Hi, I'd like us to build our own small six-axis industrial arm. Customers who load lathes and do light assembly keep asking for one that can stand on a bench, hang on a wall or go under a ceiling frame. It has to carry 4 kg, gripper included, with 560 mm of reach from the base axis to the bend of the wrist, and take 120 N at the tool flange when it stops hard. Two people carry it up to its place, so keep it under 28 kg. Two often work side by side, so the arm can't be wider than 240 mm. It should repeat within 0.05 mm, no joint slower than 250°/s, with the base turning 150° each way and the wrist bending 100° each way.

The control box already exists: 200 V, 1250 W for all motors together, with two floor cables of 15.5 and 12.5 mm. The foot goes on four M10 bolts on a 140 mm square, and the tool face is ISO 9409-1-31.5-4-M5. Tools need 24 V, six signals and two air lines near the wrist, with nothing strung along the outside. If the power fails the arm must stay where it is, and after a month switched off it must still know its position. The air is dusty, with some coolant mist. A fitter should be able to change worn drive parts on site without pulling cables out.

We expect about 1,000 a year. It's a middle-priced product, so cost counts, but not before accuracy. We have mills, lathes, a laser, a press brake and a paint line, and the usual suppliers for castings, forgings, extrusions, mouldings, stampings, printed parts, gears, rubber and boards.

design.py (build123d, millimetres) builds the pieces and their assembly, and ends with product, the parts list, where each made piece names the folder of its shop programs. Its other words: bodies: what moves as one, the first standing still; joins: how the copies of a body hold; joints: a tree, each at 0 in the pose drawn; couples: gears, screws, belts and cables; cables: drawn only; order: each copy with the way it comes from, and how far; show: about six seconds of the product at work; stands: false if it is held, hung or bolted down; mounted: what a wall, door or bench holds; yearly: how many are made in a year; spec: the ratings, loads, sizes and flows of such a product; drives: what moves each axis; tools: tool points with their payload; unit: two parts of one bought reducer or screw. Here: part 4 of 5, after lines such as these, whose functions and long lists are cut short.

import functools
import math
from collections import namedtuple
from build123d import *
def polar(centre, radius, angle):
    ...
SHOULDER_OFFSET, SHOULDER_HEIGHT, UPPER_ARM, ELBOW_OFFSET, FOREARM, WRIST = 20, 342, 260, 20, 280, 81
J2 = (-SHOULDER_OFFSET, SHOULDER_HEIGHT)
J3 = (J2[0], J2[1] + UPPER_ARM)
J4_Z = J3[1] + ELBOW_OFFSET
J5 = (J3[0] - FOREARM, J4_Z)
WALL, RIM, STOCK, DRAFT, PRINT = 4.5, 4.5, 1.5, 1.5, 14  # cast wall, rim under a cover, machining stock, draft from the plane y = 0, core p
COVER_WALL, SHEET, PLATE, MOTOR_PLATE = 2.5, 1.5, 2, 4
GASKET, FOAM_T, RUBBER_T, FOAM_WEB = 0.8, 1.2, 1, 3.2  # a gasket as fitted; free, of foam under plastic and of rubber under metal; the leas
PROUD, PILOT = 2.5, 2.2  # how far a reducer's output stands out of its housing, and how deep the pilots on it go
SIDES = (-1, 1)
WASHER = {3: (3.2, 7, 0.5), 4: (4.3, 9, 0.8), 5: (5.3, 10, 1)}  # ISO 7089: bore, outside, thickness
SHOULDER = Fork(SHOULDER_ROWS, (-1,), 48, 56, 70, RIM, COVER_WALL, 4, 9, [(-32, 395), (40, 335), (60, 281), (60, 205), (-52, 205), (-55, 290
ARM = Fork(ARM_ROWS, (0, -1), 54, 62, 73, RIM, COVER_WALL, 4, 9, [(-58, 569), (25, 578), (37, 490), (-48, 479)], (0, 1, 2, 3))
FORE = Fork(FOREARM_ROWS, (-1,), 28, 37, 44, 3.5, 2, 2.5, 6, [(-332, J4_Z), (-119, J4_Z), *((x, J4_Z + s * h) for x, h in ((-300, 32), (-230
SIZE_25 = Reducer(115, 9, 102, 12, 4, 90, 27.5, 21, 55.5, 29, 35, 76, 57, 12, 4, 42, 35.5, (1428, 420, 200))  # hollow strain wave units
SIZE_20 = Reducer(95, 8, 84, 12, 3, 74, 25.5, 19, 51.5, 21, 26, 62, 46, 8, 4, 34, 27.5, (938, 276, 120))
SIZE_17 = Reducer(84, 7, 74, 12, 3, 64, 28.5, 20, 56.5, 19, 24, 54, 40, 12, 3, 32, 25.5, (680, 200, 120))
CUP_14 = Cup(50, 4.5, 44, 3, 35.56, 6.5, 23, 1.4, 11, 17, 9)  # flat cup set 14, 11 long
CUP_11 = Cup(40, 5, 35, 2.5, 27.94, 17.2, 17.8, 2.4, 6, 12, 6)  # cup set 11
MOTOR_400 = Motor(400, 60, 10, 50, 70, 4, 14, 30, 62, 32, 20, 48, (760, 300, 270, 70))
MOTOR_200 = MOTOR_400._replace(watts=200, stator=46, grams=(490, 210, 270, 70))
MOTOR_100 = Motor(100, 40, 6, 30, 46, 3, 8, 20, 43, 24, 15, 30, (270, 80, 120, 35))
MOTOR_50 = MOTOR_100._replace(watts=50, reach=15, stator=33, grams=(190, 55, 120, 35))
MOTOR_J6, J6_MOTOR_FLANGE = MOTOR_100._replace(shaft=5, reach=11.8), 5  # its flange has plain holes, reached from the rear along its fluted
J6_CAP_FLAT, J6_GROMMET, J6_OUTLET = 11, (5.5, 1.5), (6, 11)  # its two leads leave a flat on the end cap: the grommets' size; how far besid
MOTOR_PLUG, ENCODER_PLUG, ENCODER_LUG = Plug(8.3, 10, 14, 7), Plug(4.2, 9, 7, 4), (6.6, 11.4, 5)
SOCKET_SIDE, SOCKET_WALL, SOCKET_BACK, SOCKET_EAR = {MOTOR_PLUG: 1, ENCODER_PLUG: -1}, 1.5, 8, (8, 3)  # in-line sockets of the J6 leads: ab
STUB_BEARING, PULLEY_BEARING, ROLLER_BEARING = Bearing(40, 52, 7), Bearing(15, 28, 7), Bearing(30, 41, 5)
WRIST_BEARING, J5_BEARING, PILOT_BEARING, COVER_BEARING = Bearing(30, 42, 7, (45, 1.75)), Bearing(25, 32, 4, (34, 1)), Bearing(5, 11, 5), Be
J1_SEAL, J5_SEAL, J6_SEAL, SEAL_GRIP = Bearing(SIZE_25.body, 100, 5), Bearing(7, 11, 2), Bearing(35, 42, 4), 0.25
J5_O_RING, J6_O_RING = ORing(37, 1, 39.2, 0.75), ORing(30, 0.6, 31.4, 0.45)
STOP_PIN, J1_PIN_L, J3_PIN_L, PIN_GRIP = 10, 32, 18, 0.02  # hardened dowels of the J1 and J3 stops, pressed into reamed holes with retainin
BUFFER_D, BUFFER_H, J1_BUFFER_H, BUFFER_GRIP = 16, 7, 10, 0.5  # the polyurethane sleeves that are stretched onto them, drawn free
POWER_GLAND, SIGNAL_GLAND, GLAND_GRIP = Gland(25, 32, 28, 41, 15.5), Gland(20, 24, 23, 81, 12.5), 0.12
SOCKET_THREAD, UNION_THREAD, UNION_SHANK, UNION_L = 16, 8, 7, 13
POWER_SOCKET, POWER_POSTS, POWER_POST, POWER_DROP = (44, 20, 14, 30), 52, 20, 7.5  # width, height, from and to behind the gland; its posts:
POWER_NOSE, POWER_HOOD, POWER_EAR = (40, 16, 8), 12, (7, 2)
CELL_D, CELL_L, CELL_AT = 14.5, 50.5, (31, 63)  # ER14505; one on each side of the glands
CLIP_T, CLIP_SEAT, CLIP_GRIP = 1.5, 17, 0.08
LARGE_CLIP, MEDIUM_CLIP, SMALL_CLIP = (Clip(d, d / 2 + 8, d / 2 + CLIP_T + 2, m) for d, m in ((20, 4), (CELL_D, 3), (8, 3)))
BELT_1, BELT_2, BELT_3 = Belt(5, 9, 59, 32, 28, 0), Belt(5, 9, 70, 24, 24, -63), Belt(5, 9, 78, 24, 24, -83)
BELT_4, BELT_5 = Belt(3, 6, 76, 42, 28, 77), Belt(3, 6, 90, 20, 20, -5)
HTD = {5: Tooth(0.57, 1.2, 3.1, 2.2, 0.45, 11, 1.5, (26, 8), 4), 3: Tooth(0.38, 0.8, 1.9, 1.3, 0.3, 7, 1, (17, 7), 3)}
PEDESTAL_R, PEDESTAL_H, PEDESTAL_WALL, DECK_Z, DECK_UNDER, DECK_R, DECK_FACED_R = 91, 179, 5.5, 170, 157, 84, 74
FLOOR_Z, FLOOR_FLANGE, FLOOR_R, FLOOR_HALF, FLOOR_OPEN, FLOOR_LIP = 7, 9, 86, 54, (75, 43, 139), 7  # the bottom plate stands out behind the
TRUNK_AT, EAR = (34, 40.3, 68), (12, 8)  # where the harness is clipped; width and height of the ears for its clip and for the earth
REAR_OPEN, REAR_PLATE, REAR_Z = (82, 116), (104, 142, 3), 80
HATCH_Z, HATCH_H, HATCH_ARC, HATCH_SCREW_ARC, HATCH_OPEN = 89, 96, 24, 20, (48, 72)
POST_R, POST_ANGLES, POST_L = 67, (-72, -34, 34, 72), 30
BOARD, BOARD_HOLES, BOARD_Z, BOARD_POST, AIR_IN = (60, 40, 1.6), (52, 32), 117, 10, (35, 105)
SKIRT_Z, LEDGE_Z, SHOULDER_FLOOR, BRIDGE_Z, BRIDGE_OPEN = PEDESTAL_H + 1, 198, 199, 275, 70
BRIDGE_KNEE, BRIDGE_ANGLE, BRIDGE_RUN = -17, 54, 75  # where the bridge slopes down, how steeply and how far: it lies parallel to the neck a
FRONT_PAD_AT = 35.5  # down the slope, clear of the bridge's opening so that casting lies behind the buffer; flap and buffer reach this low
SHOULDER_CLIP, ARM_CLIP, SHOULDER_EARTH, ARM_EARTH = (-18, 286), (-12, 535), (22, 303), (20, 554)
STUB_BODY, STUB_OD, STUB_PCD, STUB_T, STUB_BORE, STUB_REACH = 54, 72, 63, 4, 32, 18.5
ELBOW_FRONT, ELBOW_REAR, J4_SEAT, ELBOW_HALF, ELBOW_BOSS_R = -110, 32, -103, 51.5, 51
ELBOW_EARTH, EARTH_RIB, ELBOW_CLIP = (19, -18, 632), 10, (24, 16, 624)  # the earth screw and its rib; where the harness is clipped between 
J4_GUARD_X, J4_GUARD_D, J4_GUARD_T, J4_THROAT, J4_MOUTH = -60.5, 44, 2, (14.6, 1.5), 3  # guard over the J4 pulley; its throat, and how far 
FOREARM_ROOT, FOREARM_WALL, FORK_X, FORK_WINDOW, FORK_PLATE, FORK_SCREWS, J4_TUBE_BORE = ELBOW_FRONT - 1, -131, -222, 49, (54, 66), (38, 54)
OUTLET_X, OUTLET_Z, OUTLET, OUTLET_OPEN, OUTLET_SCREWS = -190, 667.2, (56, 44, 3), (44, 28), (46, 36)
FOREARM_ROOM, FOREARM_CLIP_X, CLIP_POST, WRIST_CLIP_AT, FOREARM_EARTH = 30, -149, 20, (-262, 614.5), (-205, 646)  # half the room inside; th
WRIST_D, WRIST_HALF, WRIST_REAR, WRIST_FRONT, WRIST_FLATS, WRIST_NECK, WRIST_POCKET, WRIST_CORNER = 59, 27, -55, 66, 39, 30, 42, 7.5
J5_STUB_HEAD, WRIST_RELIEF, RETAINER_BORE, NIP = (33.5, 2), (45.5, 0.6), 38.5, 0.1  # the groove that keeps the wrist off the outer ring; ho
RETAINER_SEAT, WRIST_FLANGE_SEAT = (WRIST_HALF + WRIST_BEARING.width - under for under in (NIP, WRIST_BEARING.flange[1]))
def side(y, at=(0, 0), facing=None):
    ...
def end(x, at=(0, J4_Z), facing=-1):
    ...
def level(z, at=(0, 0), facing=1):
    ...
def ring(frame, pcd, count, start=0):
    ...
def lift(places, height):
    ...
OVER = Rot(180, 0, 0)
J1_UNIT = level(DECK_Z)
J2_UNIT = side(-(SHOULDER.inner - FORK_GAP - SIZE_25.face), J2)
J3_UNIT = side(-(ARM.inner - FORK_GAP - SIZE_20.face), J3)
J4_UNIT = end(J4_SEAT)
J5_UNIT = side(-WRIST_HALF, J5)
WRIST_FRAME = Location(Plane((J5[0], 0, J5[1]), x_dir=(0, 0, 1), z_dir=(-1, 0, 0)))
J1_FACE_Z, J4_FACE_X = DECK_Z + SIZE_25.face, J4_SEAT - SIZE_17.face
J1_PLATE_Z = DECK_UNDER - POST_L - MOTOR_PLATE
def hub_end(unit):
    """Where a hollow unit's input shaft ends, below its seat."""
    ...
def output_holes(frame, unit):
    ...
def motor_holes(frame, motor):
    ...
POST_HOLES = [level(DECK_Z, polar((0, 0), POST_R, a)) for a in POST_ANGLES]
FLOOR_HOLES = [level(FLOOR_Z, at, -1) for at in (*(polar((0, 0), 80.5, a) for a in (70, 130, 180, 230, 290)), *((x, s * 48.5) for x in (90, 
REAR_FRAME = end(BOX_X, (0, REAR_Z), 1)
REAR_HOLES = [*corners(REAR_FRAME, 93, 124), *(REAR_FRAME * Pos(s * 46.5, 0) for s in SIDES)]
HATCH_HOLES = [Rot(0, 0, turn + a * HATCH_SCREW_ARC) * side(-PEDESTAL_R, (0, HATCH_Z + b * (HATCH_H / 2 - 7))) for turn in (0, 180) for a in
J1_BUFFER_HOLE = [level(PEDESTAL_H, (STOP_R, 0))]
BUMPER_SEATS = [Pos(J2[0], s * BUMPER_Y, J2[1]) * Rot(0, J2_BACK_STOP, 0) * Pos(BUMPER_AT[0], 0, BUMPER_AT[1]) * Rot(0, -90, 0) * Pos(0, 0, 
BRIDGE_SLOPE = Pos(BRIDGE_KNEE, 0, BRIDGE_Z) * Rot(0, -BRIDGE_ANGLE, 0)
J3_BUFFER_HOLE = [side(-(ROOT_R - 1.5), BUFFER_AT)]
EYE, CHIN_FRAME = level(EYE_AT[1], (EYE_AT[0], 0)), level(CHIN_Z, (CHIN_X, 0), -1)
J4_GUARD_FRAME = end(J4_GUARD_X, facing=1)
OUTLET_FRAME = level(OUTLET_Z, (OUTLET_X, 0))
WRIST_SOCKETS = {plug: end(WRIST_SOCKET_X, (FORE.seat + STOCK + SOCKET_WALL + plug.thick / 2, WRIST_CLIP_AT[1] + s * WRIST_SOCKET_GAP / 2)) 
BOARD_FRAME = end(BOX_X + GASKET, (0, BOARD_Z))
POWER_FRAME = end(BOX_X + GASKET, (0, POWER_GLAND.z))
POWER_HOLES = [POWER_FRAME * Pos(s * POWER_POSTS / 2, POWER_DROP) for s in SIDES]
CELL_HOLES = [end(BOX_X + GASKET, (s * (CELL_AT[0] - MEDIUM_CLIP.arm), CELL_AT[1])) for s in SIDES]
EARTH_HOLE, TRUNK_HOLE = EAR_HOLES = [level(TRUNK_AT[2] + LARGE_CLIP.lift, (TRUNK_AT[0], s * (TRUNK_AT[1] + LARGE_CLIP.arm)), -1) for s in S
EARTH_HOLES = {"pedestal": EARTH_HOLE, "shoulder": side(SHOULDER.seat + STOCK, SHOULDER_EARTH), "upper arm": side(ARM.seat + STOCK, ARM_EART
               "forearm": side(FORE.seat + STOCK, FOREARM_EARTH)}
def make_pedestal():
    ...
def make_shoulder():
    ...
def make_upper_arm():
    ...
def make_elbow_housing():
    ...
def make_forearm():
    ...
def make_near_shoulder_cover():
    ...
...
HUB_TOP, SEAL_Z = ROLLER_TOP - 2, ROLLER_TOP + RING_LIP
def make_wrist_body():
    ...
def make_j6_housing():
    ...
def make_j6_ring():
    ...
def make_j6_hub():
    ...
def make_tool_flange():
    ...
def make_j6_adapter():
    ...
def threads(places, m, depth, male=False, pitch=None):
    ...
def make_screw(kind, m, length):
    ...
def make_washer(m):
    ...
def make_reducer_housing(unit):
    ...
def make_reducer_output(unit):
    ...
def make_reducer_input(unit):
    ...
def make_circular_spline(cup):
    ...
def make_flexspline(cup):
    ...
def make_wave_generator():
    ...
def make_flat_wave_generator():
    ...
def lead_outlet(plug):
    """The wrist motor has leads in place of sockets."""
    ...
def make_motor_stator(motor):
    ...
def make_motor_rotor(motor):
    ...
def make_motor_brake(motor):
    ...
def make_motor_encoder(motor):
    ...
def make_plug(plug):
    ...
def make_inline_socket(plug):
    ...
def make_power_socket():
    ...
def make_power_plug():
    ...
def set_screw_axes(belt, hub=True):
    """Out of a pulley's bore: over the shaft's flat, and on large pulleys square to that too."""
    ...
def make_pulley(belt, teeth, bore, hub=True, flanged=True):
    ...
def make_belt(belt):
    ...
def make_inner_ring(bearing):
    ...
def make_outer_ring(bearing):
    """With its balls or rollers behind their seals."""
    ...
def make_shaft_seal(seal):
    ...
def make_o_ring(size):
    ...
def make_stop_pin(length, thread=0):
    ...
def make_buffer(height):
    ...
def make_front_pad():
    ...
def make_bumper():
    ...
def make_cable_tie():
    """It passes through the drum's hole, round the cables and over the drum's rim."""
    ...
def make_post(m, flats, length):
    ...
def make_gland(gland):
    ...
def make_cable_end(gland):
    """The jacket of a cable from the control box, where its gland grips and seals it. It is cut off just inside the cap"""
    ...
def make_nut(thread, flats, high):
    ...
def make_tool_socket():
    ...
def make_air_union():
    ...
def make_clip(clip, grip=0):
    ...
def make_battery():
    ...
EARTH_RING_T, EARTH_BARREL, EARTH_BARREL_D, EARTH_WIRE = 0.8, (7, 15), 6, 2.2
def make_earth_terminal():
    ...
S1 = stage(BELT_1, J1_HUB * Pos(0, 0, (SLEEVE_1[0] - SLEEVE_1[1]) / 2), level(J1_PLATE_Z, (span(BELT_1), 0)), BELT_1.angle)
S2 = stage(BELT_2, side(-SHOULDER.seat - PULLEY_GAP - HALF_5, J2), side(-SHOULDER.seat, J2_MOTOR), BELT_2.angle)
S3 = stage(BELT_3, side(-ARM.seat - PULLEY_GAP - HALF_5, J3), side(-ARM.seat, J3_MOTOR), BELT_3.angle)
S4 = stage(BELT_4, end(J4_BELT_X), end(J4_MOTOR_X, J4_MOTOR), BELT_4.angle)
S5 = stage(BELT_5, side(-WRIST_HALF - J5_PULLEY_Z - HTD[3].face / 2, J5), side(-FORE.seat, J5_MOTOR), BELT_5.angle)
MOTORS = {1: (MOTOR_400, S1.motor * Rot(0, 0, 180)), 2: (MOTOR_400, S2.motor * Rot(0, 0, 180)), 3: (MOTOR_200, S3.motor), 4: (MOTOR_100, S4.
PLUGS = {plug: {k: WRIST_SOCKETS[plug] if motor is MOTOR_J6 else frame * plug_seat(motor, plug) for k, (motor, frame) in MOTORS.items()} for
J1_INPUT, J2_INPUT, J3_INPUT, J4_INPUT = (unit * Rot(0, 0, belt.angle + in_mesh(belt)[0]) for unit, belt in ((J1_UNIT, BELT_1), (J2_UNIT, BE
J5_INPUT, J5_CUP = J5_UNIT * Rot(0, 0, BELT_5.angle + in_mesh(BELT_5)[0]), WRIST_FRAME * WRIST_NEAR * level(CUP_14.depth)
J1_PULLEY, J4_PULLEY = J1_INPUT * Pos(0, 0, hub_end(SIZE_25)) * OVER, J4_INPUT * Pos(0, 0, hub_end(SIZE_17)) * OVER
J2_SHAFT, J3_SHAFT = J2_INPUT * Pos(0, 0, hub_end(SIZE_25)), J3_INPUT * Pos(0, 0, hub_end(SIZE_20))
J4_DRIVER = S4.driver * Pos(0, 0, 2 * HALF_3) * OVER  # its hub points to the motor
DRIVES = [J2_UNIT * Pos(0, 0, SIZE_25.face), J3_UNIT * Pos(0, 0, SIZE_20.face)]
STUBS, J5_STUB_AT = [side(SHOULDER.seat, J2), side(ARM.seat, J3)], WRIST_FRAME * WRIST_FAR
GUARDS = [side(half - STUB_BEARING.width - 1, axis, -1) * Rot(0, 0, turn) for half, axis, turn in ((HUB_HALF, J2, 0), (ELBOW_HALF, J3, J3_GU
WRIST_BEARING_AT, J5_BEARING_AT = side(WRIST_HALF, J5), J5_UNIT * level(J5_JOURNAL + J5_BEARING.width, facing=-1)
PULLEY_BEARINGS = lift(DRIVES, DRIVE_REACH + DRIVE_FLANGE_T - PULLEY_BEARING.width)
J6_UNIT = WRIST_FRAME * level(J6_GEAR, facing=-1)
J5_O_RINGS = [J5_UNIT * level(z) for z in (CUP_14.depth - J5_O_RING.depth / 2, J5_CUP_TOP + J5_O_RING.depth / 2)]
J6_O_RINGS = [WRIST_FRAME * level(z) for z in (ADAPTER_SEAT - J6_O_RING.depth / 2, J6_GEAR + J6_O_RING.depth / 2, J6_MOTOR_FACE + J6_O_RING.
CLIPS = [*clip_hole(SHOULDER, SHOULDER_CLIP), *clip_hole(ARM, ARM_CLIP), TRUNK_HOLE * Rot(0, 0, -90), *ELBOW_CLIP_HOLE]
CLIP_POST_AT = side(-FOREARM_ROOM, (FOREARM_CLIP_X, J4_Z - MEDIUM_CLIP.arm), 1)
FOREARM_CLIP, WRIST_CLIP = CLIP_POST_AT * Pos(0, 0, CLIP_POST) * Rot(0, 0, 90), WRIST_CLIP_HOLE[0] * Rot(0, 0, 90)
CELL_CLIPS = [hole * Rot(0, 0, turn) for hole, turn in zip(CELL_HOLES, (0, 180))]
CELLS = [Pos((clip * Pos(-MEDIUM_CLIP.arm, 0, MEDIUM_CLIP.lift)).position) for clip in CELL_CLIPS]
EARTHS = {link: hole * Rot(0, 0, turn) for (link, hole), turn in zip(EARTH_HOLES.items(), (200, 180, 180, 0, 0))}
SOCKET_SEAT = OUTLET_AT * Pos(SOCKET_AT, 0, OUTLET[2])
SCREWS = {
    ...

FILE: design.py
    "board": ("Button", 3, 6, lift(BOARD_POSTS, BOARD_POST + BOARD[2]), "pedestal"),
    "socket posts": ("Button", 3, 8, [place * Pos(0, 0, -REAR_PLATE[2]) * OVER for place in POWER_HOLES], "pedestal"),
    "power socket": ("Button", 3, 6, lift(POWER_HOLES, POWER_POST + POWER_EAR[1]), "pedestal"),
    "connector plate": ("Button", 4, 10, lift(REAR_HOLES, GASKET + REAR_PLATE[2]), "pedestal"),
    "cell clips": ("Button", 3, 6, lift(CELL_HOLES, 2 * CLIP_T), "pedestal"),
    "J1 clip": ("Button", 4, 10, lift([TRUNK_HOLE], 2 * CLIP_T), "pedestal"),
    **{f"{link} earth": ("Cap", 4, 8, lift([hole], EARTH_RING_T), link) for link, hole in EARTH_HOLES.items()},
    "bottom plate": ("Button", 4, 10, lift(FLOOR_HOLES, GASKET + PLATE), "pedestal"),
    "near hatch": ("Button", 3, 6, lift(HATCH_HOLES[:4], SHEET), "pedestal"),
    "far hatch": ("Button", 3, 6, lift(HATCH_HOLES[4:], SHEET), "pedestal"),
}
STANDARD = {"Cap": "ISO4762", "Button": "ISO7380", "Countersunk": "ISO10642", "Set": "ISO4026"}
SLOTTED = [f"J{k} motor plate" for k in range(1, 6)]  # these screws bear on slots, through captive washers


def screws(*size):
    """All copies of one size of screw."""
    return [place * make_screw(*size) for row in SCREWS.values() if row[:3] == size for place in row[3]]


def screw_names(job):
    kind, m, length, places, _ = SCREWS[job]
    before = sum(len(SCREWS[other][3]) for other in list(SCREWS)[:list(SCREWS).index(job)] if SCREWS[other][:3] == (kind, m, length))
    return [f"{kind} screw M{m}x{length}-{before + k + 1}" for k in range(len(places))]


def washers(m):
    return [place * Pos(0, 0, -WASHER[m][2]) * make_washer(m) for job in SLOTTED if SCREWS[job][1] == m for place in SCREWS[job][3]]


def washer_names(job):
    m, places = SCREWS[job][1], SCREWS[job][3]
    before = sum(len(SCREWS[other][3]) for other in SLOTTED[:SLOTTED.index(job)] if SCREWS[other][1] == m)
    return [f"Washer M{m}-{before + k + 1}" for k in range(len(places))]


def copies(piece, places):
    return [place * piece for place in places]


def squeezed(frame, thickness):
    """A gasket is drawn free, in the middle of the gap that it is squeezed into."""
    return frame * Pos(0, 0, (GASKET - thickness) / 2)


def both_sides(fork):
    return [squeezed(frame, FOAM_T) for frame in (side(-fork.seam), side(fork.seam + GASKET, facing=-1))]


# ---- Harness. The trunk's middle line by stations: body, place, direction.
CLIP_2, CLIP_3 = (SHOULDER_CLIP[0], SHOULDER.seat + LARGE_CLIP.lift, SHOULDER_CLIP[1]), (ARM_CLIP[0], ARM.seat + LARGE_CLIP.lift, ARM_CLIP[1])
SERVICE_LOOP, LOOP_TURN = 52, 20  # radius of the loose loop round the pedestal's front, which lets the connector plate come out; and of the half turn up from it into the clip
LOOP_Z = TRUNK_AT[2] - 2 * LOOP_TURN
TRUNK = {
    "box": ("pedestal", (92, -TRUNK_AT[1], TRUNK_AT[2]), (-1, 0, 0)), "gathered": ("pedestal", (45, -43, 44), (-1, 0, -0.7)),
    "loop in": ("pedestal", (0, -SERVICE_LOOP, LOOP_Z), (-1, 0, 0)), "loop": ("pedestal", (-SERVICE_LOOP, 0, LOOP_Z), (0, 1, 0)), "loop out": ("pedestal", (0, SERVICE_LOOP, LOOP_Z), (1, 0, 0)),
    "under clip": ("pedestal", (TRUNK_AT[0] + 10, TRUNK_AT[1], LOOP_Z), (1, 0, 0)), "turn": ("pedestal", (TRUNK_AT[0] + 10 + LOOP_TURN, TRUNK_AT[1], LOOP_Z + LOOP_TURN), (0, 0, 1)),
    "before clip": ("pedestal", (TRUNK_AT[0] + 10, *TRUNK_AT[1:]), (-1, 0, 0)), "J1 clip": ("pedestal", (TRUNK_AT[0] - 5, *TRUNK_AT[1:]), (-1, 0, 0)),
    "under J1": ("pedestal", (3, 17, 81), (-0.3, -0.76, 0.58)), "into J1": ("pedestal", (0, 0, 118), (0, 0, 1)),
    "out of J1": ("shoulder", (-1, 0, 192), (-0.04, 0, 1)), "over J1": ("shoulder", (-10, 5, 220), (-0.3, 0.45, 0.85)), "to cheek": ("shoulder", (-16, 46, 240), (0, 1, 0.1)), "cheek": ("shoulder", (*CLIP_2[:2], 266), (0, 0, 1)),
    "shoulder clip": ("shoulder", (*CLIP_2[:2], CLIP_2[2] + 6), (0, 0, 1)), "J2 loop": ("shoulder", (J2[0], 76, J2[1] - 21), (0, 0, 1)), "J2 stub": ("shoulder", (J2[0], 55, J2[1]), (0, -1, 0)),
    "into hub": ("upper arm", (J2[0], 45, J2[1]), (0, -1, 0)), "hub": ("upper arm", (J2[0], 24.8, J2[1] + 20), (0, 0, 1)), "neck": ("upper arm", (-16, 24, 405), (0.1, 0, 1)), "lobe": ("upper arm", (-12, 48, 446), (0, 0.75, 0.66)),
    "arm": ("upper arm", (*CLIP_3[:2], 485), (0, 0, 1)), "arm clip": ("upper arm", (*CLIP_3[:2], CLIP_3[2] + 6), (0, 0, 1)), "J3 loop": ("upper arm", (J3[0] + 1, 81, J3[1] - 21), (-0.05, 0, 1)), "J3 stub": ("upper arm", (J3[0], 60, J3[1]), (0, -1, 0)),
    "into elbow": ("elbow", (J3[0], 43, J3[1]), (0, -1, 0)), "J3 guard": ("elbow", (1, 21, 601), (1, -0.2, 0)), "elbow": ("elbow", (*ELBOW_CLIP[:2], ELBOW_CLIP[2] - 2), (0, 0, 1)),
    "elbow clip": ("elbow", (*ELBOW_CLIP[:2], ELBOW_CLIP[2] + 2), (0, 0, 1)), "J4 loop": ("elbow", (4, 13, 646), (-1, -0.2, 0)), "J4 guard": ("elbow", (J4_GUARD_X + 8, 0, J4_Z), (-1, 0, 0)),
    "into J4": ("elbow", (J4_GUARD_X, 0, J4_Z), (-1, 0, 0)), "out of J4": ("forearm", (FOREARM_WALL - 1, 0, J4_Z), (-1, 0, 0)),
    "forearm clip": ("forearm", (FOREARM_CLIP_X - 4, CLIP_POST + MEDIUM_CLIP.lift - FOREARM_ROOM, J4_Z), (-1, 0, 0)),
}
STRAND = 4.1  # between neighbours in the trunk
# Places in the trunk: 0 is the middle, 1 to 6 the inner ring, 7 to 12 the outer; 15 and 16 lie outside those, and the earth lies in 13 up to the shoulder and in 14 beyond
SLOTS = [(0, 0), *(polar((0, 0), STRAND, 60 * k) for k in range(1, 7)), *(polar((0, 0), STRAND * math.sqrt(3), 60 * k + 30) for k in range(1, 7)), (2 * STRAND, 0), (0, 6), *(polar((0, 0), 7.8, a) for a in (120, 60))]
LEAD_SLOTS, AIR_SLOTS = {1: (15, 16), 2: (7, 8), 3: (9, 10), 4: (11, 12), 5: (4, 6), 6: (5, 2)}, (1, 3)  # each motor's power lead and encoder lead; the two air tubes
HOOD_ORDER = (5, 3, 2, 1, 4, 6)  # the power leads as they leave the plug's hood, in two upright rows
# A motor's leads leave the trunk only after their own link's clip, so no joint works on a plug. That clip, and each lead's stations from there to its plug
BRANCH_AT = {1: "J1 clip", 2: "shoulder clip", 3: "arm clip", 4: "elbow clip", 5: "forearm clip", 6: "forearm clip"}
BRANCHES = {
    (1, MOTOR_PLUG): [((16, 14, 35), (0.7, -0.9, -1)), ((39, -9, 9), (1, -1, -0.2))], (1, ENCODER_PLUG): [((19, 37, 38), (0.6, -0.4, -1.1)), ((37, 27, 11), (1, -0.5, -0.5))],
    (2, MOTOR_PLUG): [((-30, 78, 305), (-0.4, 1.2, 0)), ((-28, 93, 276), (0.5, -0.5, -1.1)), ((-6, 69, 245), (0.6, -0.9, -1))], (2, ENCODER_PLUG): [((-7, 61, 302), (0.9, -0.1, -0.1)), ((9, 61, 278), (0.5, -0.1, -0.9))],
    (3, MOTOR_PLUG): [((9, 73, 555), (1, 0, -0.1)), ((20, 71, 511), (-0.3, 0, -1.1))], (3, ENCODER_PLUG): [((4, 75, 551), (1, -0.5, -0.1)), ((15, 62, 491), (0.7, -0.6, -1))],
    (4, MOTOR_PLUG): [((8, 10, 637), (-1, -0.8, 0)), ((0, 1, 612), (0.5, 0.3, -1.1))], (4, ENCODER_PLUG): [((26, 1, 636), (0.5, -0.8, -0.1)), ((28, -6, 605), (-0.2, 0.4, -1))],
    (5, MOTOR_PLUG): [((-168, 15.5, 625.5), (-0.4, 1, 0))], (5, ENCODER_PLUG): [((-167.5, 16.5, 613), (-0.4, 1, -0.7))],
    (6, MOTOR_PLUG): [((-171, 19, 621), (-0.9, 1, -0.1)), ((-188, 38, 624), (-0.8, 0.4, 0))], (6, ENCODER_PLUG): [((-177, 30, 633), (-1, 0.7, 0.2)), ((-191, 43, 622), (-1.2, 0.3, -0.8))],
}
# The J6 motor's leads from their channels to the tie, from the J5 axis, and their level on the drum. Then the coil, a quarter turn apart: its radius, and how far it has sunk.
J6_LEADS = {MOTOR_PLUG: ([((-0.5, 26, 1.5), (-0.9, 1, -0.4)), ((3, 48, -5.5), (0.8, 1, 0.5)), ((11, 51, 7.5), (0, -0.3, 1)), ((0.5, 44.5, 17), (-1.1, -0.3, -0.1))], 44.8),
            ENCODER_PLUG: ([((4.5, 24, -3.5), (-1, 0.7, 0.6)), ((1, 33, 4), (0, 0.9, 1)), ((-4.5, 44, 9.5), (-1, 0.9, -0.2))], 48.2)}
COIL = [(11.8, 0), (13.5, 0.5), (18, 2), (23.5, 2.5), (24, 2.5), (24, 2)]


def strand(slot, first, last):
    """One cable's stations along the trunk, from and to those named."""
    (u, v), out, side_way, before = SLOTS[slot], [], Vector(0, -1, 0), Vector(-1, 0, 0)
    for body, at, way in TRUNK.values():
        way = Vector(way).normalized()
        side_way, before = side_way - (before + way) * (way.dot(side_way) / (1 + before.dot(way))), way
        out.append((body, Vector(at) + side_way * u + way.cross(side_way) * v, way))
    return out[list(TRUNK).index(first):list(TRUNK).index(last) + 1]


def cable(d, finish, *stations):
    return {"d": d, "finish": finish, "through": [[body, [round(v, 2) for v in Vector(at)], [round(v, 3) for v in Vector(way).normalized()]] for body, at, way in stations]}


def back(*stations):
    """The same stations from the other end."""
    return [(body, at, -Vector(way)) for body, at, way in reversed(stations)]


def near(station, shift, way):
    return (station[0], Vector(station[1]) + Vector(shift), way)


def u_turn(start, to):
    """The crown of a half turn, and the station that it ends at."""
    way, run = -Vector(to[2]), Vector(to[1]) - Vector(start[1])
    run -= way * run.dot(way)
    return [near(to, (way * run.length - run) / 2, run), to]


def behind_gland(n, depth, up=0):
    return ("pedestal", (GLAND_SEATS[n] * Pos(0, up, -depth)).position, (-1, 0, 0))


def from_hood(x, y, z, way):
    """A lead's end in the hood of the power plug, from that hood's middle."""
    return ("pedestal", (POWER_FRAME * level(POWER_SOCKET[3] + POWER_HOOD / 2)).position + Vector(x, y, z), way)


BOARD_PLUGS = {k: (x, y) for k, (y, x) in enumerate(((y, x) for y in (-16, 16) for x in (-14, 0, 14)), 1)}  # the encoders' sockets on the board
BOARD_INLET, BOARD_TOOL, BOARD_CELLS = (-6, 7.5), [(-16, 0), (0, 0)], [(24, 4), (24, -4)]  # the tool's lines come in by one socket and leave by the next


def from_board(at):
    return ("pedestal", (BOARD_FRAME * Pos(*at, BOARD_POST + BOARD[2] + 0.5)).position, (-1, 0, 0))


def at_plug(k, plug, way):
    """The end of a motor's cable in the back of its plug, which it enters straight or from the side."""
    return (("pedestal", "shoulder", "upper arm", "elbow", "forearm", "forearm")[k - 1], (PLUGS[plug][k] * Pos(0, 0, plug.long - plug.deep - 1)).position, way)

def from_wrist(plug):
    """A lead of the J6 motor runs forward in its channel, rises through the stub and is tied to its drum. From there it lies in a loose coil that winds up and opens as J5 turns, so that it bends and is never twisted."""
    (loop, y), axis, n = J6_LEADS[plug], Vector(J5[0], 0, J5[1]), SOCKET_SIDE[plug]
    outlet = ("wrist", (MOTORS[6][1] * lead_outlet(plug) * Pos(0, 0, J6_GROMMET[1] - 0.5)).position, (0, 1, 0))
    coil = [(polar(J5, r, 180 + 90 * k), y - sunk, polar((0, 0), 1, 270 + 90 * k - 10 * (0 < k < 3))) for k, (r, sunk) in enumerate(COIL)]
    clip = ("forearm", (WRIST_CLIP_AT[0], FORE.seat + STOCK + SMALL_CLIP.lift - 1.8 * n, WRIST_CLIP_AT[1]), (1, 0, 0))
    return [outlet, *(near(outlet, (-x, 10.3, 0), (-1, 0, 0)) for x in (10.5, 33)), *(("wrist", axis + Vector(at), way) for at, way in loop),
            *(("wrist" if k < 2 else "forearm", (x, high, z), (u, 0, w)) for k, ((x, z), high, (u, w)) in enumerate(coil)), near(clip, (-6, 0, 0), (1, 0, 0)), near(clip, (5, 0, 0), (1, 0, 0)), at_plug(6, plug, (1, 0, 0))]


def to_motor(k, plug):
    """A motor's power cable from the power plug, or its encoder cable from the board. Those of J6 end in the sockets on the forearm."""
    n, (rear, up) = plug is ENCODER_PLUG, divmod(HOOD_ORDER.index(k), 3)
    hood = from_hood(5 * rear - 2.5, 1 - POWER_SOCKET[0] / 2, 5.5 * (up - 1), (0, -1, 0))
    start = [from_board(BOARD_PLUGS[k])] if n else [hood, near(hood, (-15 - 4 * rear, -15 - 5 * rear, 0), (-1, 0, 0))]
    run = strand(LEAD_SLOTS[k][n], "box" if n else "gathered", BRANCH_AT[k])
    if k == 6:
        to = ("forearm", (WRIST_SOCKETS[plug] * Pos(0, 0, 1 - plug.deep - SOCKET_BACK)).position, (-1, 0, 0))
    else:
        to = at_plug(k, plug, {1: (0, 0, 1), 4: (0, 0, -1), 5: (-1, -0.1 * n, -0.6 * n)}.get(k, (0, -1, 0)))
    return [*start, *run, *((to[0], *station) for station in BRANCHES[k, plug]), to]


def air_tube(n):
    inlet, outlet = AIR_IN_SEATS[n] * level(2 - UNION_L), AIR_OUT_SEATS[n] * level(2 - UNION_L)
    return [("pedestal", inlet.position, (-1, 0, 0)), *strand(AIR_SLOTS[n], "box", "forearm clip"), ("forearm", outlet.position + Vector(5, 0, -22), (-0.45, 0, 0.9)), ("forearm", outlet.position, (0, 0, 1))]


def cell_lead(n, s):
    top, socket = CELLS[n].position + Vector(-4, s, CELL_L / 2 - 0.5), from_board((BOARD_CELLS[n][0], BOARD_CELLS[n][1] + s))[1]
    return [("pedestal", top, (-0.3, 0, 1)), ("pedestal", (126, (top.Y + socket.Y) / 2, 101), (-0.2, (socket.Y - top.Y) / 12, 1)), ("pedestal", socket, (1, 0, 0))]


def to_board(at, up):
    """One of the two leads that the signal cable parts into."""
    start = behind_gland(1, 14, up)
    return [behind_gland(1, 4, up), start, *u_turn(start, back(from_board(at))[0])]


def at_earth(link, s):
    """Both wires lie side by side in a terminal's barrel: the one that comes (s = -1) and the one that goes on."""
    return (link, (EARTHS[link] * Pos(EARTH_BARREL[1] - 2, s * EARTH_WIRE / 2, EARTH_BARREL_D / 2)).position, EARTHS[link].x_axis.direction * s)


# The protective earth runs from terminal to terminal across every joint up to the forearm
EARTH_LEGS = [
    [from_hood(0, -12, POWER_SOCKET[1] / 2 - 1, (0, 0, 1)), *strand(13, "box", "under J1"), ("pedestal", (-6, -25, 84), (-0.1, -1, -0.2)), ("pedestal", (8, -57, 79), (1, 0, 0)), at_earth("pedestal", -1)],
    [at_earth("pedestal", 1), ("pedestal", (6, -48, 84), (-0.5, 1, 0.5)), ("pedestal", (-7, -14, 98), (-0.1, 1, 0.8)), *strand(13, "into J1", "shoulder clip"), at_earth("shoulder", -1)],
    [at_earth("shoulder", 1), *strand(14, "J2 loop", "arm clip"), at_earth("upper arm", -1)],
    [at_earth("upper arm", 1), *strand(14, "J3 loop", "elbow clip"), ("elbow", (24, 4, 633), (-0.3, -0.8, 0)), at_earth("elbow", -1)],
    [at_earth("elbow", 1), ("elbow", (-12, -1, 633), (-1, -0.3, -0.3)), *strand(14, "J4 guard", "forearm clip"), ("forearm", (-168, 14, 637), (-0.5, 1, 0)), ("forearm", (-177, 37, 642), (-0.8, 1, 0.3)), at_earth("forearm", -1)],
]
CABLES = [
    cable(11, "black rubber", behind_gland(0, 4), behind_gland(0, GLAND_SEATS[0].position.X - POWER_FRAME.position.X + POWER_SOCKET[2] + 1)),  # the floor cable's cores, up to their crimps
    *(cable(4 if k < 4 else 3.5, "orange rubber", *to_motor(k, MOTOR_PLUG)) for k in MOTORS),
    *(cable(3, "green rubber", *to_motor(k, ENCODER_PLUG)) for k in MOTORS),
    cable(3.5, "orange rubber", *from_wrist(MOTOR_PLUG)), cable(3, "green rubber", *from_wrist(ENCODER_PLUG)),
    cable(3.5, "grey rubber", from_board(BOARD_TOOL[1]), *strand(0, "box", "forearm clip"), ("forearm", (-180, 0, 640), (-1, 0, 0.25)), ("forearm", (SOCKET_SEAT * level(-11)).position, (0, 0, 1))),
    *(cable(4, "blue plastic", *air_tube(n)) for n in (0, 1)),
    cable(5, "green rubber", *to_board(BOARD_INLET, -2.5)), cable(3.5, "grey rubber", *to_board(BOARD_TOOL[0], 2.5)),
    *(cable(1.5, colour, *cell_lead(n, s)) for n in (0, 1) for s, colour in zip(SIDES, ("red rubber", "black rubber"))),
    *(cable(EARTH_WIRE, "#9acd32 plastic", *leg) for leg in EARTH_LEGS),
]

if __name__ == "__main__":
    assembly = Compound(children=[
        Location() * make_pedestal(),  # Pedestal-1
        Location() * make_shoulder(),  # Shoulder-1
        Location() * make_upper_arm(),  # Upper arm-1
        Location() * make_elbow_housing(),  # Elbow housing-1
        Location() * make_forearm(),  # Forearm-1
        WRIST_FRAME * make_wrist_body(),  # Wrist body-1
        Location() * make_near_shoulder_cover(),  # Near shoulder cover-1
        Location() * make_far_shoulder_cover(),  # Far shoulder cover-1
        Location() * make_near_arm_cover(),  # Near arm cover-1
        Location() * make_far_arm_cover(),  # Far arm cover-1
        Location() * make_near_forearm_cover(),  # Near forearm cover-1
        Location() * make_far_forearm_cover(),  # Far forearm cover-1
        Location() * make_elbow_cover(),  # Elbow cover-1
        *copies(make_shoulder_gasket(), both_sides(SHOULDER)),  # Shoulder gasket
        *copies(make_arm_gasket(), both_sides(ARM)),  # Arm gasket
        *copies(make_forearm_gasket(), both_sides(FORE)),  # Forearm gasket
        squeezed(end(ELBOW_REAR, (0, 0), 1), FOAM_T) * make_elbow_gasket(),  # Elbow gasket-1
        squeezed(OUTLET_FRAME, RUBBER_T) * make_outlet_gasket(),  # Outlet gasket-1
        squeezed(WRIST_FRAME * level(WRIST_REAR - GASKET), RUBBER_T) * make_wrist_gasket(),  # Wrist gasket-1
        squeezed(REAR_FRAME, RUBBER_T) * make_connector_gasket(),  # Connector gasket-1
        REAR_FRAME * Pos(0, 0, GASKET) * make_connector_plate(),  # Connector plate-1
        squeezed(level(FLOOR_Z - GASKET), RUBBER_T) * make_bottom_gasket(),  # Bottom gasket-1
        level(FLOOR_Z - GASKET - PLATE) * make_bottom_plate(),  # Bottom plate-1
        *copies(make_hatch(), [Rot(0, 0, turn) * level(HATCH_Z) for turn in (0, 180)]),  # Hatch
        level(BRIDGE_Z, (BRIDGE_KNEE, 0)) * make_bridge_plate(),  # Bridge plate-1
        end(FORK_X) * make_fork_plate(),  # Fork plate-1
        CHIN_FRAME * make_chin_plate(),  # Chin plate-1
        WRIST_FRAME * level(WRIST_REAR - GASKET - SHEET) * make_wrist_plate(),  # Wrist plate-1
        OUTLET_AT * make_outlet_plate(),  # Outlet plate-1
        level(J1_PLATE_Z) * make_j1_motor_plate(),  # J1 motor plate-1
        *copies(make_large_motor_plate(), [S2.motor, S3.motor]),  # Large motor plate
        S4.motor * make_j4_motor_plate(),  # J4 motor plate-1
        S5.motor * make_j5_motor_plate(),  # J5 motor plate-1
        BOARD_FRAME * level(BOARD_POST) * make_junction_board(),  # Junction board-1
        DRIVES[0] * make_j2_drive_flange(),  # J2 drive flange-1
        DRIVES[1] * make_j3_drive_flange(),  # J3 drive flange-1
        J2_SHAFT * make_j2_input_shaft(),  # J2 input shaft-1
        J3_SHAFT * make_j3_input_shaft(),  # J3 input shaft-1
        *copies(make_support_stub(), STUBS),  # Support stub
        GUARDS[0] * make_j2_cable_guard(),  # J2 cable guard-1
        GUARDS[1] * make_j3_cable_guard(),  # J3 cable guard-1
        J5_STUB_AT * make_wrist_stub(),  # Wrist stub-1
        J5_UNIT * make_j5_housing(),  # J5 housing-1
        J5_INPUT * make_j5_input_shaft(),  # J5 input shaft-1
        J5_UNIT * make_j5_gear_cover(),  # J5 gear cover-1
        level(SHOULDER_FLOOR) * make_j1_cable_tube(),  # J1 cable tube-1
        end(FOREARM_WALL) * make_j4_cable_tube(),  # J4 cable tube-1
        J1_PULLEY * make_j1_hollow_pulley(),  # J1 hollow pulley-1
        J4_PULLEY * make_j4_hollow_pulley(),  # J4 hollow pulley-1
        WRIST_FRAME * make_j6_adapter(),  # J6 adapter-1
        WRIST_FRAME * make_j6_housing(),  # J6 housing-1
        WRIST_FRAME * make_j6_ring(),  # J6 ring-1
        WRIST_FRAME * make_j6_hub(),  # J6 hub-1
        WRIST_FRAME * make_tool_flange(),  # Tool flange-1
        J4_GUARD_FRAME * make_j4_cable_guard(),  # J4 cable guard-1
        side(RETAINER_SEAT + NIP, J5) * make_wrist_retainer(),  # Wrist retainer-1
        J1_UNIT * make_reducer_housing(SIZE_25),  # J1 reducer housing-1
        J1_UNIT * make_reducer_output(SIZE_25),  # J1 reducer output-1
        J1_INPUT * make_reducer_input(SIZE_25),  # J1 reducer input-1
        J2_UNIT * make_reducer_housing(SIZE_25),  # J2 reducer housing-1
        J2_UNIT * make_reducer_output(SIZE_25),  # J2 reducer output-1
        J2_INPUT * make_reducer_input(SIZE_25),  # J2 reducer input-1
        J3_UNIT * make_reducer_housing(SIZE_20),  # J3 reducer housing-1
        J3_UNIT * make_reducer_output(SIZE_20),  # J3 reducer output-1
        J3_INPUT * make_reducer_input(SIZE_20),  # J3 reducer input-1
        J4_UNIT * make_reducer_housing(SIZE_17),  # J4 reducer housing-1
        J4_UNIT * make_reducer_output(SIZE_17),  # J4 reducer output-1
        J4_INPUT * make_reducer_input(SIZE_17),  # J4 reducer input-1
        J5_UNIT * level(CUP_14.depth) * Rot(0, 0, BELT_5.angle) * make_circular_spline(CUP_14),  # J5 circular spline-1
        J5_CUP * make_flexspline(CUP_14),  # J5 flexspline-1
        J5_INPUT * level(J5_CAM) * make_flat_wave_generator(),  # J5 wave generator-1
        J6_UNIT * make_circular_spline(CUP_11),  # J6 circular spline-1
        J6_UNIT * make_flexspline(CUP_11),  # J6 flexspline-1
        J6_UNIT * make_wave_generator(),  # J6 wave generator-1
        *copies(make_motor_stator(MOTOR_400), [MOTORS[1][1], MOTORS[2][1]]),  # Stator 400 W
        *copies(make_motor_rotor(MOTOR_400), [S1.rotor, S2.rotor]),  # Rotor 400 W
        *copies(make_motor_brake(MOTOR_400), [MOTORS[1][1], MOTORS[2][1]]),  # Brake 400 W
        *copies(make_motor_encoder(MOTOR_400), [MOTORS[1][1], MOTORS[2][1]]),  # Encoder 400 W
        MOTORS[3][1] * make_motor_stator(MOTOR_200),  # Stator 200 W-1
        S3.rotor * make_motor_rotor(MOTOR_200),  # Rotor 200 W-1
        MOTORS[3][1] * make_motor_brake(MOTOR_200),  # Brake 200 W-1
        MOTORS[3][1] * make_motor_encoder(MOTOR_200),  # Encoder 200 W-1
        MOTORS[4][1] * make_motor_stator(MOTOR_100),  # Stator 100 W-1
        S4.rotor * make_motor_rotor(MOTOR_100),  # Rotor 100 W-1
        MOTORS[4][1] * make_motor_brake(MOTOR_100),  # Brake 100 W-1
        MOTORS[4][1] * make_motor_encoder(MOTOR_100),  # Encoder 100 W-1
        MOTORS[5][1] * make_motor_stator(MOTOR_50),  # Stator 50 W-1
        S5.rotor * make_motor_rotor(MOTOR_50),  # Rotor 50 W-1
        MOTORS[5][1] * make_motor_brake(MOTOR_50),  # Brake 50 W-1
        MOTORS[5][1] * make_motor_encoder(MOTOR_50),  # Encoder 50 W-1
        MOTORS[6][1] * make_motor_stator(MOTOR_J6),  # Stator J6-1
        MOTORS[6][1] * make_motor_rotor(MOTOR_J6),  # Rotor J6-1
        MOTORS[6][1] * make_motor_brake(MOTOR_J6),  # Brake J6-1
        MOTORS[6][1] * make_motor_encoder(MOTOR_J6),  # Encoder J6-1
        *copies(make_plug(MOTOR_PLUG), PLUGS[MOTOR_PLUG].values()),  # Motor plug
        *copies(make_plug(ENCODER_PLUG), PLUGS[ENCODER_PLUG].values()),  # Encoder plug
        WRIST_SOCKETS[MOTOR_PLUG] * make_inline_socket(MOTOR_PLUG),  # Motor socket-1
        WRIST_SOCKETS[ENCODER_PLUG] * make_inline_socket(ENCODER_PLUG),  # Encoder socket-1
        S1.driver * make_pulley(BELT_1, BELT_1.driver, MOTOR_400.shaft),  # J1 motor pulley-1
        *copies(make_pulley(BELT_2, BELT_2.driver, MOTOR_400.shaft), [S2.driver, S3.driver]),  # Large pulley
        *copies(make_pulley(BELT_2, BELT_2.driven, MOTOR_400.shaft, flanged=False), [S2.driven, S3.driven]),  # Large plain pulley
        J4_DRIVER * make_pulley(BELT_4, BELT_4.driver, MOTOR_100.shaft),  # J4 motor pulley-1
        S5.driver * make_pulley(BELT_5, BELT_5.driver, MOTOR_50.shaft, hub=False),  # Small pulley-1
        S5.driven * make_pulley(BELT_5, BELT_5.driven, J5_PULLEY_BORE, hub=False, flanged=False),  # Small plain pulley-1
        S1.belt * make_belt(BELT_1),  # J1 belt-1
        S2.belt * make_belt(BELT_2),  # J2 belt-1
        S3.belt * make_belt(BELT_3),  # J3 belt-1
        S4.belt * make_belt(BELT_4),  # J4 belt-1
        S5.belt * make_belt(BELT_5),  # J5 belt-1
        *copies(make_inner_ring(STUB_BEARING), lift(STUBS, -STUB_REACH)),  # Stub bearing inner ring
        *copies(make_outer_ring(STUB_BEARING), lift(STUBS, -STUB_REACH)),  # Stub bearing outer ring
        *copies(make_inner_ring(PULLEY_BEARING), PULLEY_BEARINGS),  # Pulley bearing inner ring
        *copies(make_outer_ring(PULLEY_BEARING), PULLEY_BEARINGS),  # Pulley bearing outer ring
        WRIST_BEARING_AT * make_inner_ring(WRIST_BEARING),  # Wrist bearing inner ring-1
        WRIST_BEARING_AT * make_outer_ring(WRIST_BEARING),  # Wrist bearing outer ring-1
        J5_BEARING_AT * make_inner_ring(J5_BEARING),  # J5 bearing inner ring-1
        J5_BEARING_AT * make_outer_ring(J5_BEARING),  # J5 bearing outer ring-1
        J5_UNIT * level(PILOT_FOOT) * make_inner_ring(PILOT_BEARING),  # Pilot bearing inner ring-1
        J5_UNIT * level(PILOT_FOOT) * make_outer_ring(PILOT_BEARING),  # Pilot bearing outer ring-1
        J5_UNIT * level(COVER_BEARING_Z) * make_inner_ring(COVER_BEARING),  # Cover bearing inner ring-1
        J5_UNIT * level(COVER_BEARING_Z) * make_outer_ring(COVER_BEARING),  # Cover bearing outer ring-1
        WRIST_FRAME * level(ROLLER_Z) * make_inner_ring(ROLLER_BEARING),  # Flange bearing inner ring-1
        WRIST_FRAME * level(ROLLER_Z) * make_outer_ring(ROLLER_BEARING),  # Flange bearing outer ring-1
        level(J1_FACE_Z - PILOT - J1_SEAL.width) * make_shaft_seal(J1_SEAL),  # J1 seal-1
        WRIST_FRAME * level(SEAL_Z + J6_SEAL.width, facing=-1) * make_shaft_seal(J6_SEAL),  # J6 seal-1
        J5_UNIT * level(J5_SEAL_TOP, facing=-1) * make_shaft_seal(J5_SEAL),  # J5 seal-1
        *copies(make_o_ring(J5_O_RING), J5_O_RINGS),  # J5 O-ring
        *copies(make_o_ring(J6_O_RING), J6_O_RINGS),  # J6 O-ring
        J1_BUFFER_HOLE[0] * level(J1_BUFFER_H) * make_stop_pin(J1_PIN_L),  # J1 stop pin-1
        J3_BUFFER_HOLE[0] * level(BUFFER_H) * make_stop_pin(J3_PIN_L, 6),  # J3 stop pin-1
        *copies(make_bumper(), BUMPER_SEATS),  # J2 buffer
        BRIDGE_SLOPE * Pos(-FRONT_PAD_AT, 0, SHEET) * make_front_pad(),  # J2 front pad-1
        J1_BUFFER_HOLE[0] * make_buffer(J1_BUFFER_H),  # Tall stop buffer-1
        J3_BUFFER_HOLE[0] * make_buffer(BUFFER_H),  # Stop buffer-1
        *copies(make_post(5, 8, POST_L), lift(POST_HOLES, DECK_UNDER - POST_L - DECK_Z)),  # Motor post
        *copies(make_post(3, 5.5, BOARD_POST), BOARD_POSTS),  # Board post
        *copies(make_post(3, 5.5, POWER_POST), POWER_HOLES),  # Socket post
        POWER_FRAME * make_power_socket(),  # Power socket-1
        POWER_FRAME * make_power_plug(),  # Power plug-1
        GLAND_SEATS[0] * make_gland(POWER_GLAND),  # Power gland-1
        GLAND_SEATS[0] * level(-REAR_PLATE[2]) * make_nut(POWER_GLAND.thread, POWER_GLAND.flats, 6),  # Power gland nut-1
        GLAND_SEATS[0] * make_cable_end(POWER_GLAND),  # Power cable-1
        GLAND_SEATS[1] * make_cable_end(SIGNAL_GLAND),  # Signal cable-1
        GLAND_SEATS[1] * make_gland(SIGNAL_GLAND),  # Signal gland-1
        GLAND_SEATS[1] * level(-REAR_PLATE[2]) * make_nut(SIGNAL_GLAND.thread, 26, 6),  # Signal gland nut-1
        SOCKET_SEAT * make_tool_socket(),  # Tool socket-1
        SOCKET_SEAT * level(-OUTLET[2]) * make_nut(SOCKET_THREAD, 19, 3),  # Tool socket nut-1
        *copies(make_air_union(), AIR_IN_SEATS + AIR_OUT_SEATS),  # Air union
        *copies(make_nut(UNION_THREAD, 10, 3), [seat * Rot(0, 0, 30) for seat in lift(AIR_IN_SEATS, -REAR_PLATE[2])] + lift(AIR_OUT_SEATS, -OUTLET[2])),  # Air union nut
        *copies(make_clip(LARGE_CLIP), CLIPS),  # Cable clip
        *copies(make_clip(MEDIUM_CLIP, CLIP_GRIP), [*CELL_CLIPS, FOREARM_CLIP]),  # Medium clip
        WRIST_CLIP * make_clip(SMALL_CLIP),  # Small clip-1
        J5_STUB_AT * TIE_PLACE * make_cable_tie(),  # Cable tie-1
        CLIP_POST_AT * make_post(3, 5.5, CLIP_POST),  # Clip post-1
        *copies(make_battery(), CELLS),  # Encoder battery
        *copies(make_earth_terminal(), EARTHS.values()),  # Earth terminal
        *washers(3),  # Washer M3
        *washers(4),  # Washer M4
        *washers(5),  # Washer M5
        *screws("Button", 2.5, 6),  # Button screw M2.5x6
        *screws("Button", 3, 6),  # Button screw M3x6
        *screws("Button", 3, 8),  # Button screw M3x8
        *screws("Button", 3, 10),  # Button screw M3x10
        *screws("Button", 4, 10),  # Button screw M4x10
        *screws("Button", 6, 8),  # Button screw M6x8
        *screws("Cap", 2, 16),  # Cap screw M2x16
        *screws("Cap", 2.5, 8),  # Cap screw M2.5x8
        *screws("Cap", 2.5, 14),  # Cap screw M2.5x14
        *screws("Cap", 2.5, 25),  # Cap screw M2.5x25
        *screws("Cap", 2.5, 35),  # Cap screw M2.5x35
        *screws("Cap", 3, 6),  # Cap screw M3x6
        *screws("Cap", 3, 10),  # Cap screw M3x10
        *screws("Cap", 3, 14),  # Cap screw M3x14
        *screws("Cap", 4, 8),  # Cap screw M4x8
        *screws("Cap", 4, 10),  # Cap screw M4x10

        *screws("Cap", 4, 12),  # Cap screw M4x12
        *screws("Cap", 4, 16),  # Cap screw M4x16
        *screws("Cap", 5, 12),  # Cap screw M5x12
        *screws("Cap", 5, 20),  # Cap screw M5x20
        *screws("Countersunk", 3, 6),  # Countersunk screw M3x6
        *screws("Set", 2, 4),  # Set screw M2x4
        *screws("Set", 3, 4),  # Set screw M3x4
        *screws("Set", 4, 5),  # Set screw M4x5
    ])


# ================================================================ The product
def made(material, finish, *names):
    return {name: {"folder": name.lower().replace(" ", "_"), "material": material, "finish": finish} for name in names}


def bought(name, material, finish, grams, **more):
    return {"bought": name, "material": material, "finish": finish, "grams": grams, **more}


def hollow_unit(k, unit, rating):
    name = f"strain wave reducer, hollow unit {rating}, bore {unit.bore}"
    return {f"J{k} reducer housing": bought(name, "alloy steel", "grey steel", unit.grams[0]),
            f"J{k} reducer output": bought(name, "bearing steel", "bright steel", unit.grams[1], threads=threads(output_holes(level(unit.face), unit), unit.out_screw, 1.5 * unit.out_screw)),
            f"J{k} reducer input": bought(name, "alloy steel", "bright steel", unit.grams[2], threads=threads(ring(level(hub_end(unit), facing=-1), unit.hub_pcd, 6), 3, 4.5))}


def servo(tag, motor, torque):
    name = f"AC servo motor {motor.watts} W, 200 V, {torque} N m, 6500 rpm at most, {motor.frame} square, shaft {motor.shaft}, with 24 V brake and 23 bit absolute encoder"
    name += ", oil seal on the shaft, two leads of 0.4 m from the end cap" * (motor is MOTOR_J6)
    return {f"Stator {tag}": bought(name, "aluminium", "black paint", motor.grams[0], threads=[] if motor is MOTOR_J6 else threads(motor_holes(Location(), motor), motor.screw, 7)),
            f"Rotor {tag}": bought(name, "steel", "bright steel", motor.grams[1]),
            f"Brake {tag}": bought(name, "steel", "dark grey paint", motor.grams[2]),
            f"Encoder {tag}": bought(name, "PBT-GF30", "red plastic", motor.grams[3])}


def stock_pulley(belt, teeth, bore, grams, hub=True, flanged=True):
    tooth = HTD[belt.pitch]
    mouth = tooth.hub[0] / 2 if hub else tip_radius(belt, teeth) - tooth.depth
    return bought(f"timing pulley HTD {belt.pitch}M, {teeth} teeth, {belt.width} mm belt, bore {bore}" + ", no hub" * (not hub) + ", no flanges" * (not flanged), "aluminium 6061", "aluminium", grams,
                  threads=threads(lift(set_screw_axes(belt, hub), mouth), tooth.screw, mouth - bore / 2))


def bearing_rings(tag, name, grams):
    return {f"{tag} bearing {part} ring": bought(name, "bearing steel", "bright steel", round(grams * share, 1)) for part, share in (("inner", 0.4), ("outer", 0.6))}


def one(*pieces, copy=1):
    return [f"{piece}-{copy}" for piece in pieces]


def numbered(piece, *numbers):
    return [f"{piece}-{k}" for k in numbers]


MOTOR_COPY = {1: ("400 W", 1), 2: ("400 W", 2), 3: ("200 W", 1), 4: ("100 W", 1), 5: ("50 W", 1), 6: ("J6", 1)}
DRIVER = {1: "J1 motor pulley-1", 2: "Large pulley-1", 3: "Large pulley-2", 4: "J4 motor pulley-1", 5: "Small pulley-1"}
DRIVEN = {1: "J1 hollow pulley-1", 2: "Large plain pulley-1", 3: "Large plain pulley-2", 4: "J4 hollow pulley-1", 5: "Small plain pulley-1"}


def motor_parts(k, parts=("Stator", "Brake", "Encoder")):
    return [f"{part} {MOTOR_COPY[k][0]}-{MOTOR_COPY[k][1]}" for part in parts]


def plugs(k):
    return one("Motor plug", "Encoder plug", copy=k)


def reducer_parts(k):
    return one(f"J{k} reducer housing", f"J{k} reducer output", f"J{k} reducer input")


def rings(tag, copy=1):
    return one(f"{tag} bearing inner ring", f"{tag} bearing outer ring", copy=copy)


BODIES = {
    "pedestal": [*one("Pedestal", "J1 reducer housing"), *motor_parts(1)],
    "shoulder": [*one("Shoulder", "Near shoulder cover", "Far shoulder cover", "J1 reducer output", "J1 seal", "J1 cable tube", "Bridge plate", "J2 front pad", "J2 reducer output", "J2 drive flange", "Large motor plate", "J2 belt",
                      "Support stub", "Stub bearing inner ring", "Pulley bearing outer ring", "Cable clip"), *numbered("Shoulder gasket", 1, 2), *numbered("J2 buffer", 1, 2), *motor_parts(2), *plugs(2)],
    "upper arm": [*one("Upper arm", "Near arm cover", "Far arm cover", "J2 reducer housing", "J2 cable guard", "Stub bearing outer ring", "J3 reducer output", "J3 drive flange", "J3 belt"),
                  *one("Large motor plate", "Support stub", "Stub bearing inner ring", "Pulley bearing outer ring", "Cable clip", copy=2), *numbered("Arm gasket", 1, 2), *motor_parts(3), *plugs(3)],
    "elbow": [*one("Elbow housing", "Elbow cover", "Elbow gasket", "Chin plate", "J3 reducer housing", "J3 cable guard", "J4 cable guard", "J4 reducer housing", "J4 motor plate", "J4 belt", "J3 stop pin", "Stop buffer"),
              "Stub bearing outer ring-2", "Cable clip-4", *motor_parts(4), *plugs(4)],
    "forearm": [*one("Forearm", "Near forearm cover", "Far forearm cover", "J4 reducer output", "J4 cable tube", "Fork plate", "Outlet plate", "Tool socket", "Tool socket nut", "J5 motor plate", "J5 belt",
                     "J5 housing", "J5 circular spline", "J5 gear cover", "J5 seal", "J5 bearing outer ring", "Cover bearing outer ring", "Wrist bearing outer ring", "Wrist retainer", "Outlet gasket",
                     "Clip post", "Small clip", "Motor socket", "Encoder socket"),
                "Medium clip-3", *numbered("Forearm gasket", 1, 2), *numbered("J5 O-ring", 1, 2), *numbered("Air union", 3, 4), *numbered("Air union nut", 3, 4), *motor_parts(5), *plugs(5), *plugs(6)],
    "wrist": [*one("Wrist body", "Wrist plate", "Wrist gasket", "J5 flexspline", "J5 bearing inner ring", "Pilot bearing outer ring", "Wrist stub", "Wrist bearing inner ring", "Cable tie",
                   "J6 adapter", "J6 housing", "J6 ring", "J6 seal", "J6 circular spline", "Flange bearing outer ring"), *numbered("J6 O-ring", 1, 2, 3), *motor_parts(6)],
    "flange": one("Tool flange", "J6 hub", "J6 flexspline", "Flange bearing inner ring"),
    **{f"J{k} rotor": [*motor_parts(k, ["Rotor"]), DRIVER.get(k, "J6 wave generator-1")] for k in range(1, 7)},
    **{f"J{k} input": [f"J{k} reducer input-1", DRIVEN[k], *([f"J{k} input shaft-1", f"Pulley bearing inner ring-{k - 1}"] if k in (2, 3) else [])] for k in range(1, 5)},
    "J5 input": [*one("J5 input shaft", "J5 wave generator", "Pilot bearing inner ring", "Cover bearing inner ring"), DRIVEN[5]],
}
EARTH_TERMINALS = {link: f"Earth terminal-{n}" for n, link in enumerate(EARTHS, 1)}
for link, terminal in EARTH_TERMINALS.items():
    BODIES[link].append(terminal)
for job, row in SCREWS.items():
    BODIES[row[4]] += screw_names(job) + (washer_names(job) if job in SLOTTED else [])

LINKS = ["pedestal", "shoulder", "upper arm", "elbow", "forearm", "wrist", "flange"]
UP, DOWN, NEAR, FAR, FRONT, REAR = [0, 0, 1], [0, 0, -1], [0, -1, 0], [0, 1, 0], [-1, 0, 0], [1, 0, 0]
# Axis: a point on it, direction, range, rated and peak torque (the reducer's), speed, and the turns of the reducer's input to one of the joint
AXES = {1: ([0, 0, PEDESTAL_H], UP, [-170, 170], 63, 137, 420, -80), 2: ([J2[0], 0, J2[1]], NEAR, [-80, 144], 67, 157, 330, 101), 3: ([J3[0], 0, J3[1]], NEAR, [-194, 54], 34, 74, 440, 81),
        4: ([ELBOW_FRONT, 0, J4_Z], FRONT, [-170, 170], 16, 34, 490, -50), 5: ([J5[0], 0, J5[1]], NEAR, [-119, 119], 5.4, 19, 450, -80), 6: ([J5[0] - WRIST, 0, J4_Z], FRONT, [-360, 360], 3.5, 8.3, 720, -50)}
INPUTS = {1: J1_UNIT, 2: J2_UNIT, 3: J3_UNIT, 4: J4_UNIT, 5: J5_UNIT}
GEARS = {**{k: one(f"J{k} reducer input", f"J{k} reducer {'housing' if k in (2, 3) else 'output'}") for k in range(1, 5)}, **{k: one(f"J{k} wave generator", f"J{k} flexspline") for k in (5, 6)}}


def put(copies, way=None, travel=40):
    return {"put": copies if isinstance(copies, list) else [copies], **({"from": way, "travel": travel} if way else {})}


def drive_in(job):
    """The steps that put in a set of screws, one for each way in which they point."""
    steps = {}
    for name, place in zip(screw_names(job), SCREWS[job][3]):
        steps.setdefault(tuple(round(v, 6) + 0.0 for v in place.z_axis.direction), []).append(name)
    under = [put(washer_names(job), list(next(iter(steps))), 10)] if job in SLOTTED else []
    return under + [put(names, list(way), SCREWS[job][2] + 12) for way, names in steps.items()]


def group(name, *steps):
    return {"group": name, "steps": list(steps)}


def motor_group(k, plate, way):
    back = [-v for v in way]
    return group(f"J{k} motor", put(motor_parts(k, ("Stator", "Rotor", "Brake", "Encoder"))), put(plugs(k), back, 25), put(plate, way), *drive_in(f"J{k} motor"), put(DRIVER[k], way), *drive_in(f"J{k} motor pulley"))


def belt_on(k):
    # hooked over the motor's pulley, slid sideways onto the plain one while the motor is loose, then pulled tight with a spring gauge and checked by its note
    return {"put": [f"J{k} belt-1"], "in_place": "threaded"}


def earth_on(link, way, travel=30):
    return [put(EARTH_TERMINALS[link], way, travel), *drive_in(f"{link} earth")]


def fork_steps(k):
    return [put(f"J{k} drive flange-1", NEAR), *drive_in(f"J{k} output"), *drive_in(f"J{k} drive flange"), put(f"J{k} input shaft-1", FAR, 190), *drive_in(f"J{k} input shaft"), put(rings("Pulley", k - 1), NEAR, 50),
            put(f"J{k} cable guard-1", FAR, 90), put(rings("Stub", k - 1), FAR, 50), put(f"Support stub-{k - 1}", FAR, 50), *drive_in(f"J{k} stub"), put(DRIVEN[k], NEAR), *drive_in(f"J{k} pulley"),
            motor_group(k, f"Large motor plate-{k - 1}", NEAR), put(f"@J{k} motor", NEAR, 150), belt_on(k), *drive_in(f"J{k} motor plate"), put(f"Cable clip-{k - 1}", FAR, 30), *drive_in(f"J{k} clip"),
            *earth_on(LINKS[k - 1], FAR)]


def cover_steps(k, link):
    return [step for n, (word, way) in enumerate((("Near", NEAR), ("Far", FAR))) for step in (put(f"{link.capitalize()} gasket-{n + 1}", way), put(f"{word} {link} cover-1", way, 50), *drive_in(f"J{k} {word.lower()} cover"))]


ORDER = [
    put("Pedestal-1"), put(numbered("Motor post", 1, 2, 3, 4), DOWN, 170), *drive_in("J1 posts"),
    group("J1 gear", put(reducer_parts(1)), put(DRIVEN[1], DOWN, 20), *drive_in("J1 pulley")), put("@J1 gear", UP, 70), *drive_in("J1 reducer"), put("J1 stop pin-1", UP), put("Tall stop buffer-1", UP, 20),
    motor_group(1, "J1 motor plate-1", UP), {"put": ["@J1 motor"], "path": [[0, 0, -30], [-25, 0, 0], [0, 0, -140]]}, belt_on(1), *drive_in("J1 motor plate"),
    put("Cable clip-3", DOWN, 90), *drive_in("J1 clip"), *earth_on("pedestal", DOWN, 90),
    group("shoulder", put("Shoulder-1"), put("J1 seal-1", DOWN, 20)), put("@shoulder", UP), put("J1 cable tube-1", UP, 290), *drive_in("J1 output"), put("Bridge plate-1", UP, 170), *drive_in("bridge"),
    *(put(f"J2 buffer-{n}", [round(v, 6) for v in seat.z_axis.direction], 140) for n, seat in enumerate(BUMPER_SEATS, 1)), *drive_in("J2 buffers"), put("J2 front pad-1", [round(v, 6) for v in BRIDGE_SLOPE.z_axis.direction], 80),
    *drive_in("J2 front pad"),
    group("upper arm", put("Upper arm-1"), put(reducer_parts(2), NEAR, 70), *drive_in("J2 reducer")), put("@upper arm", UP, 140), *fork_steps(2),
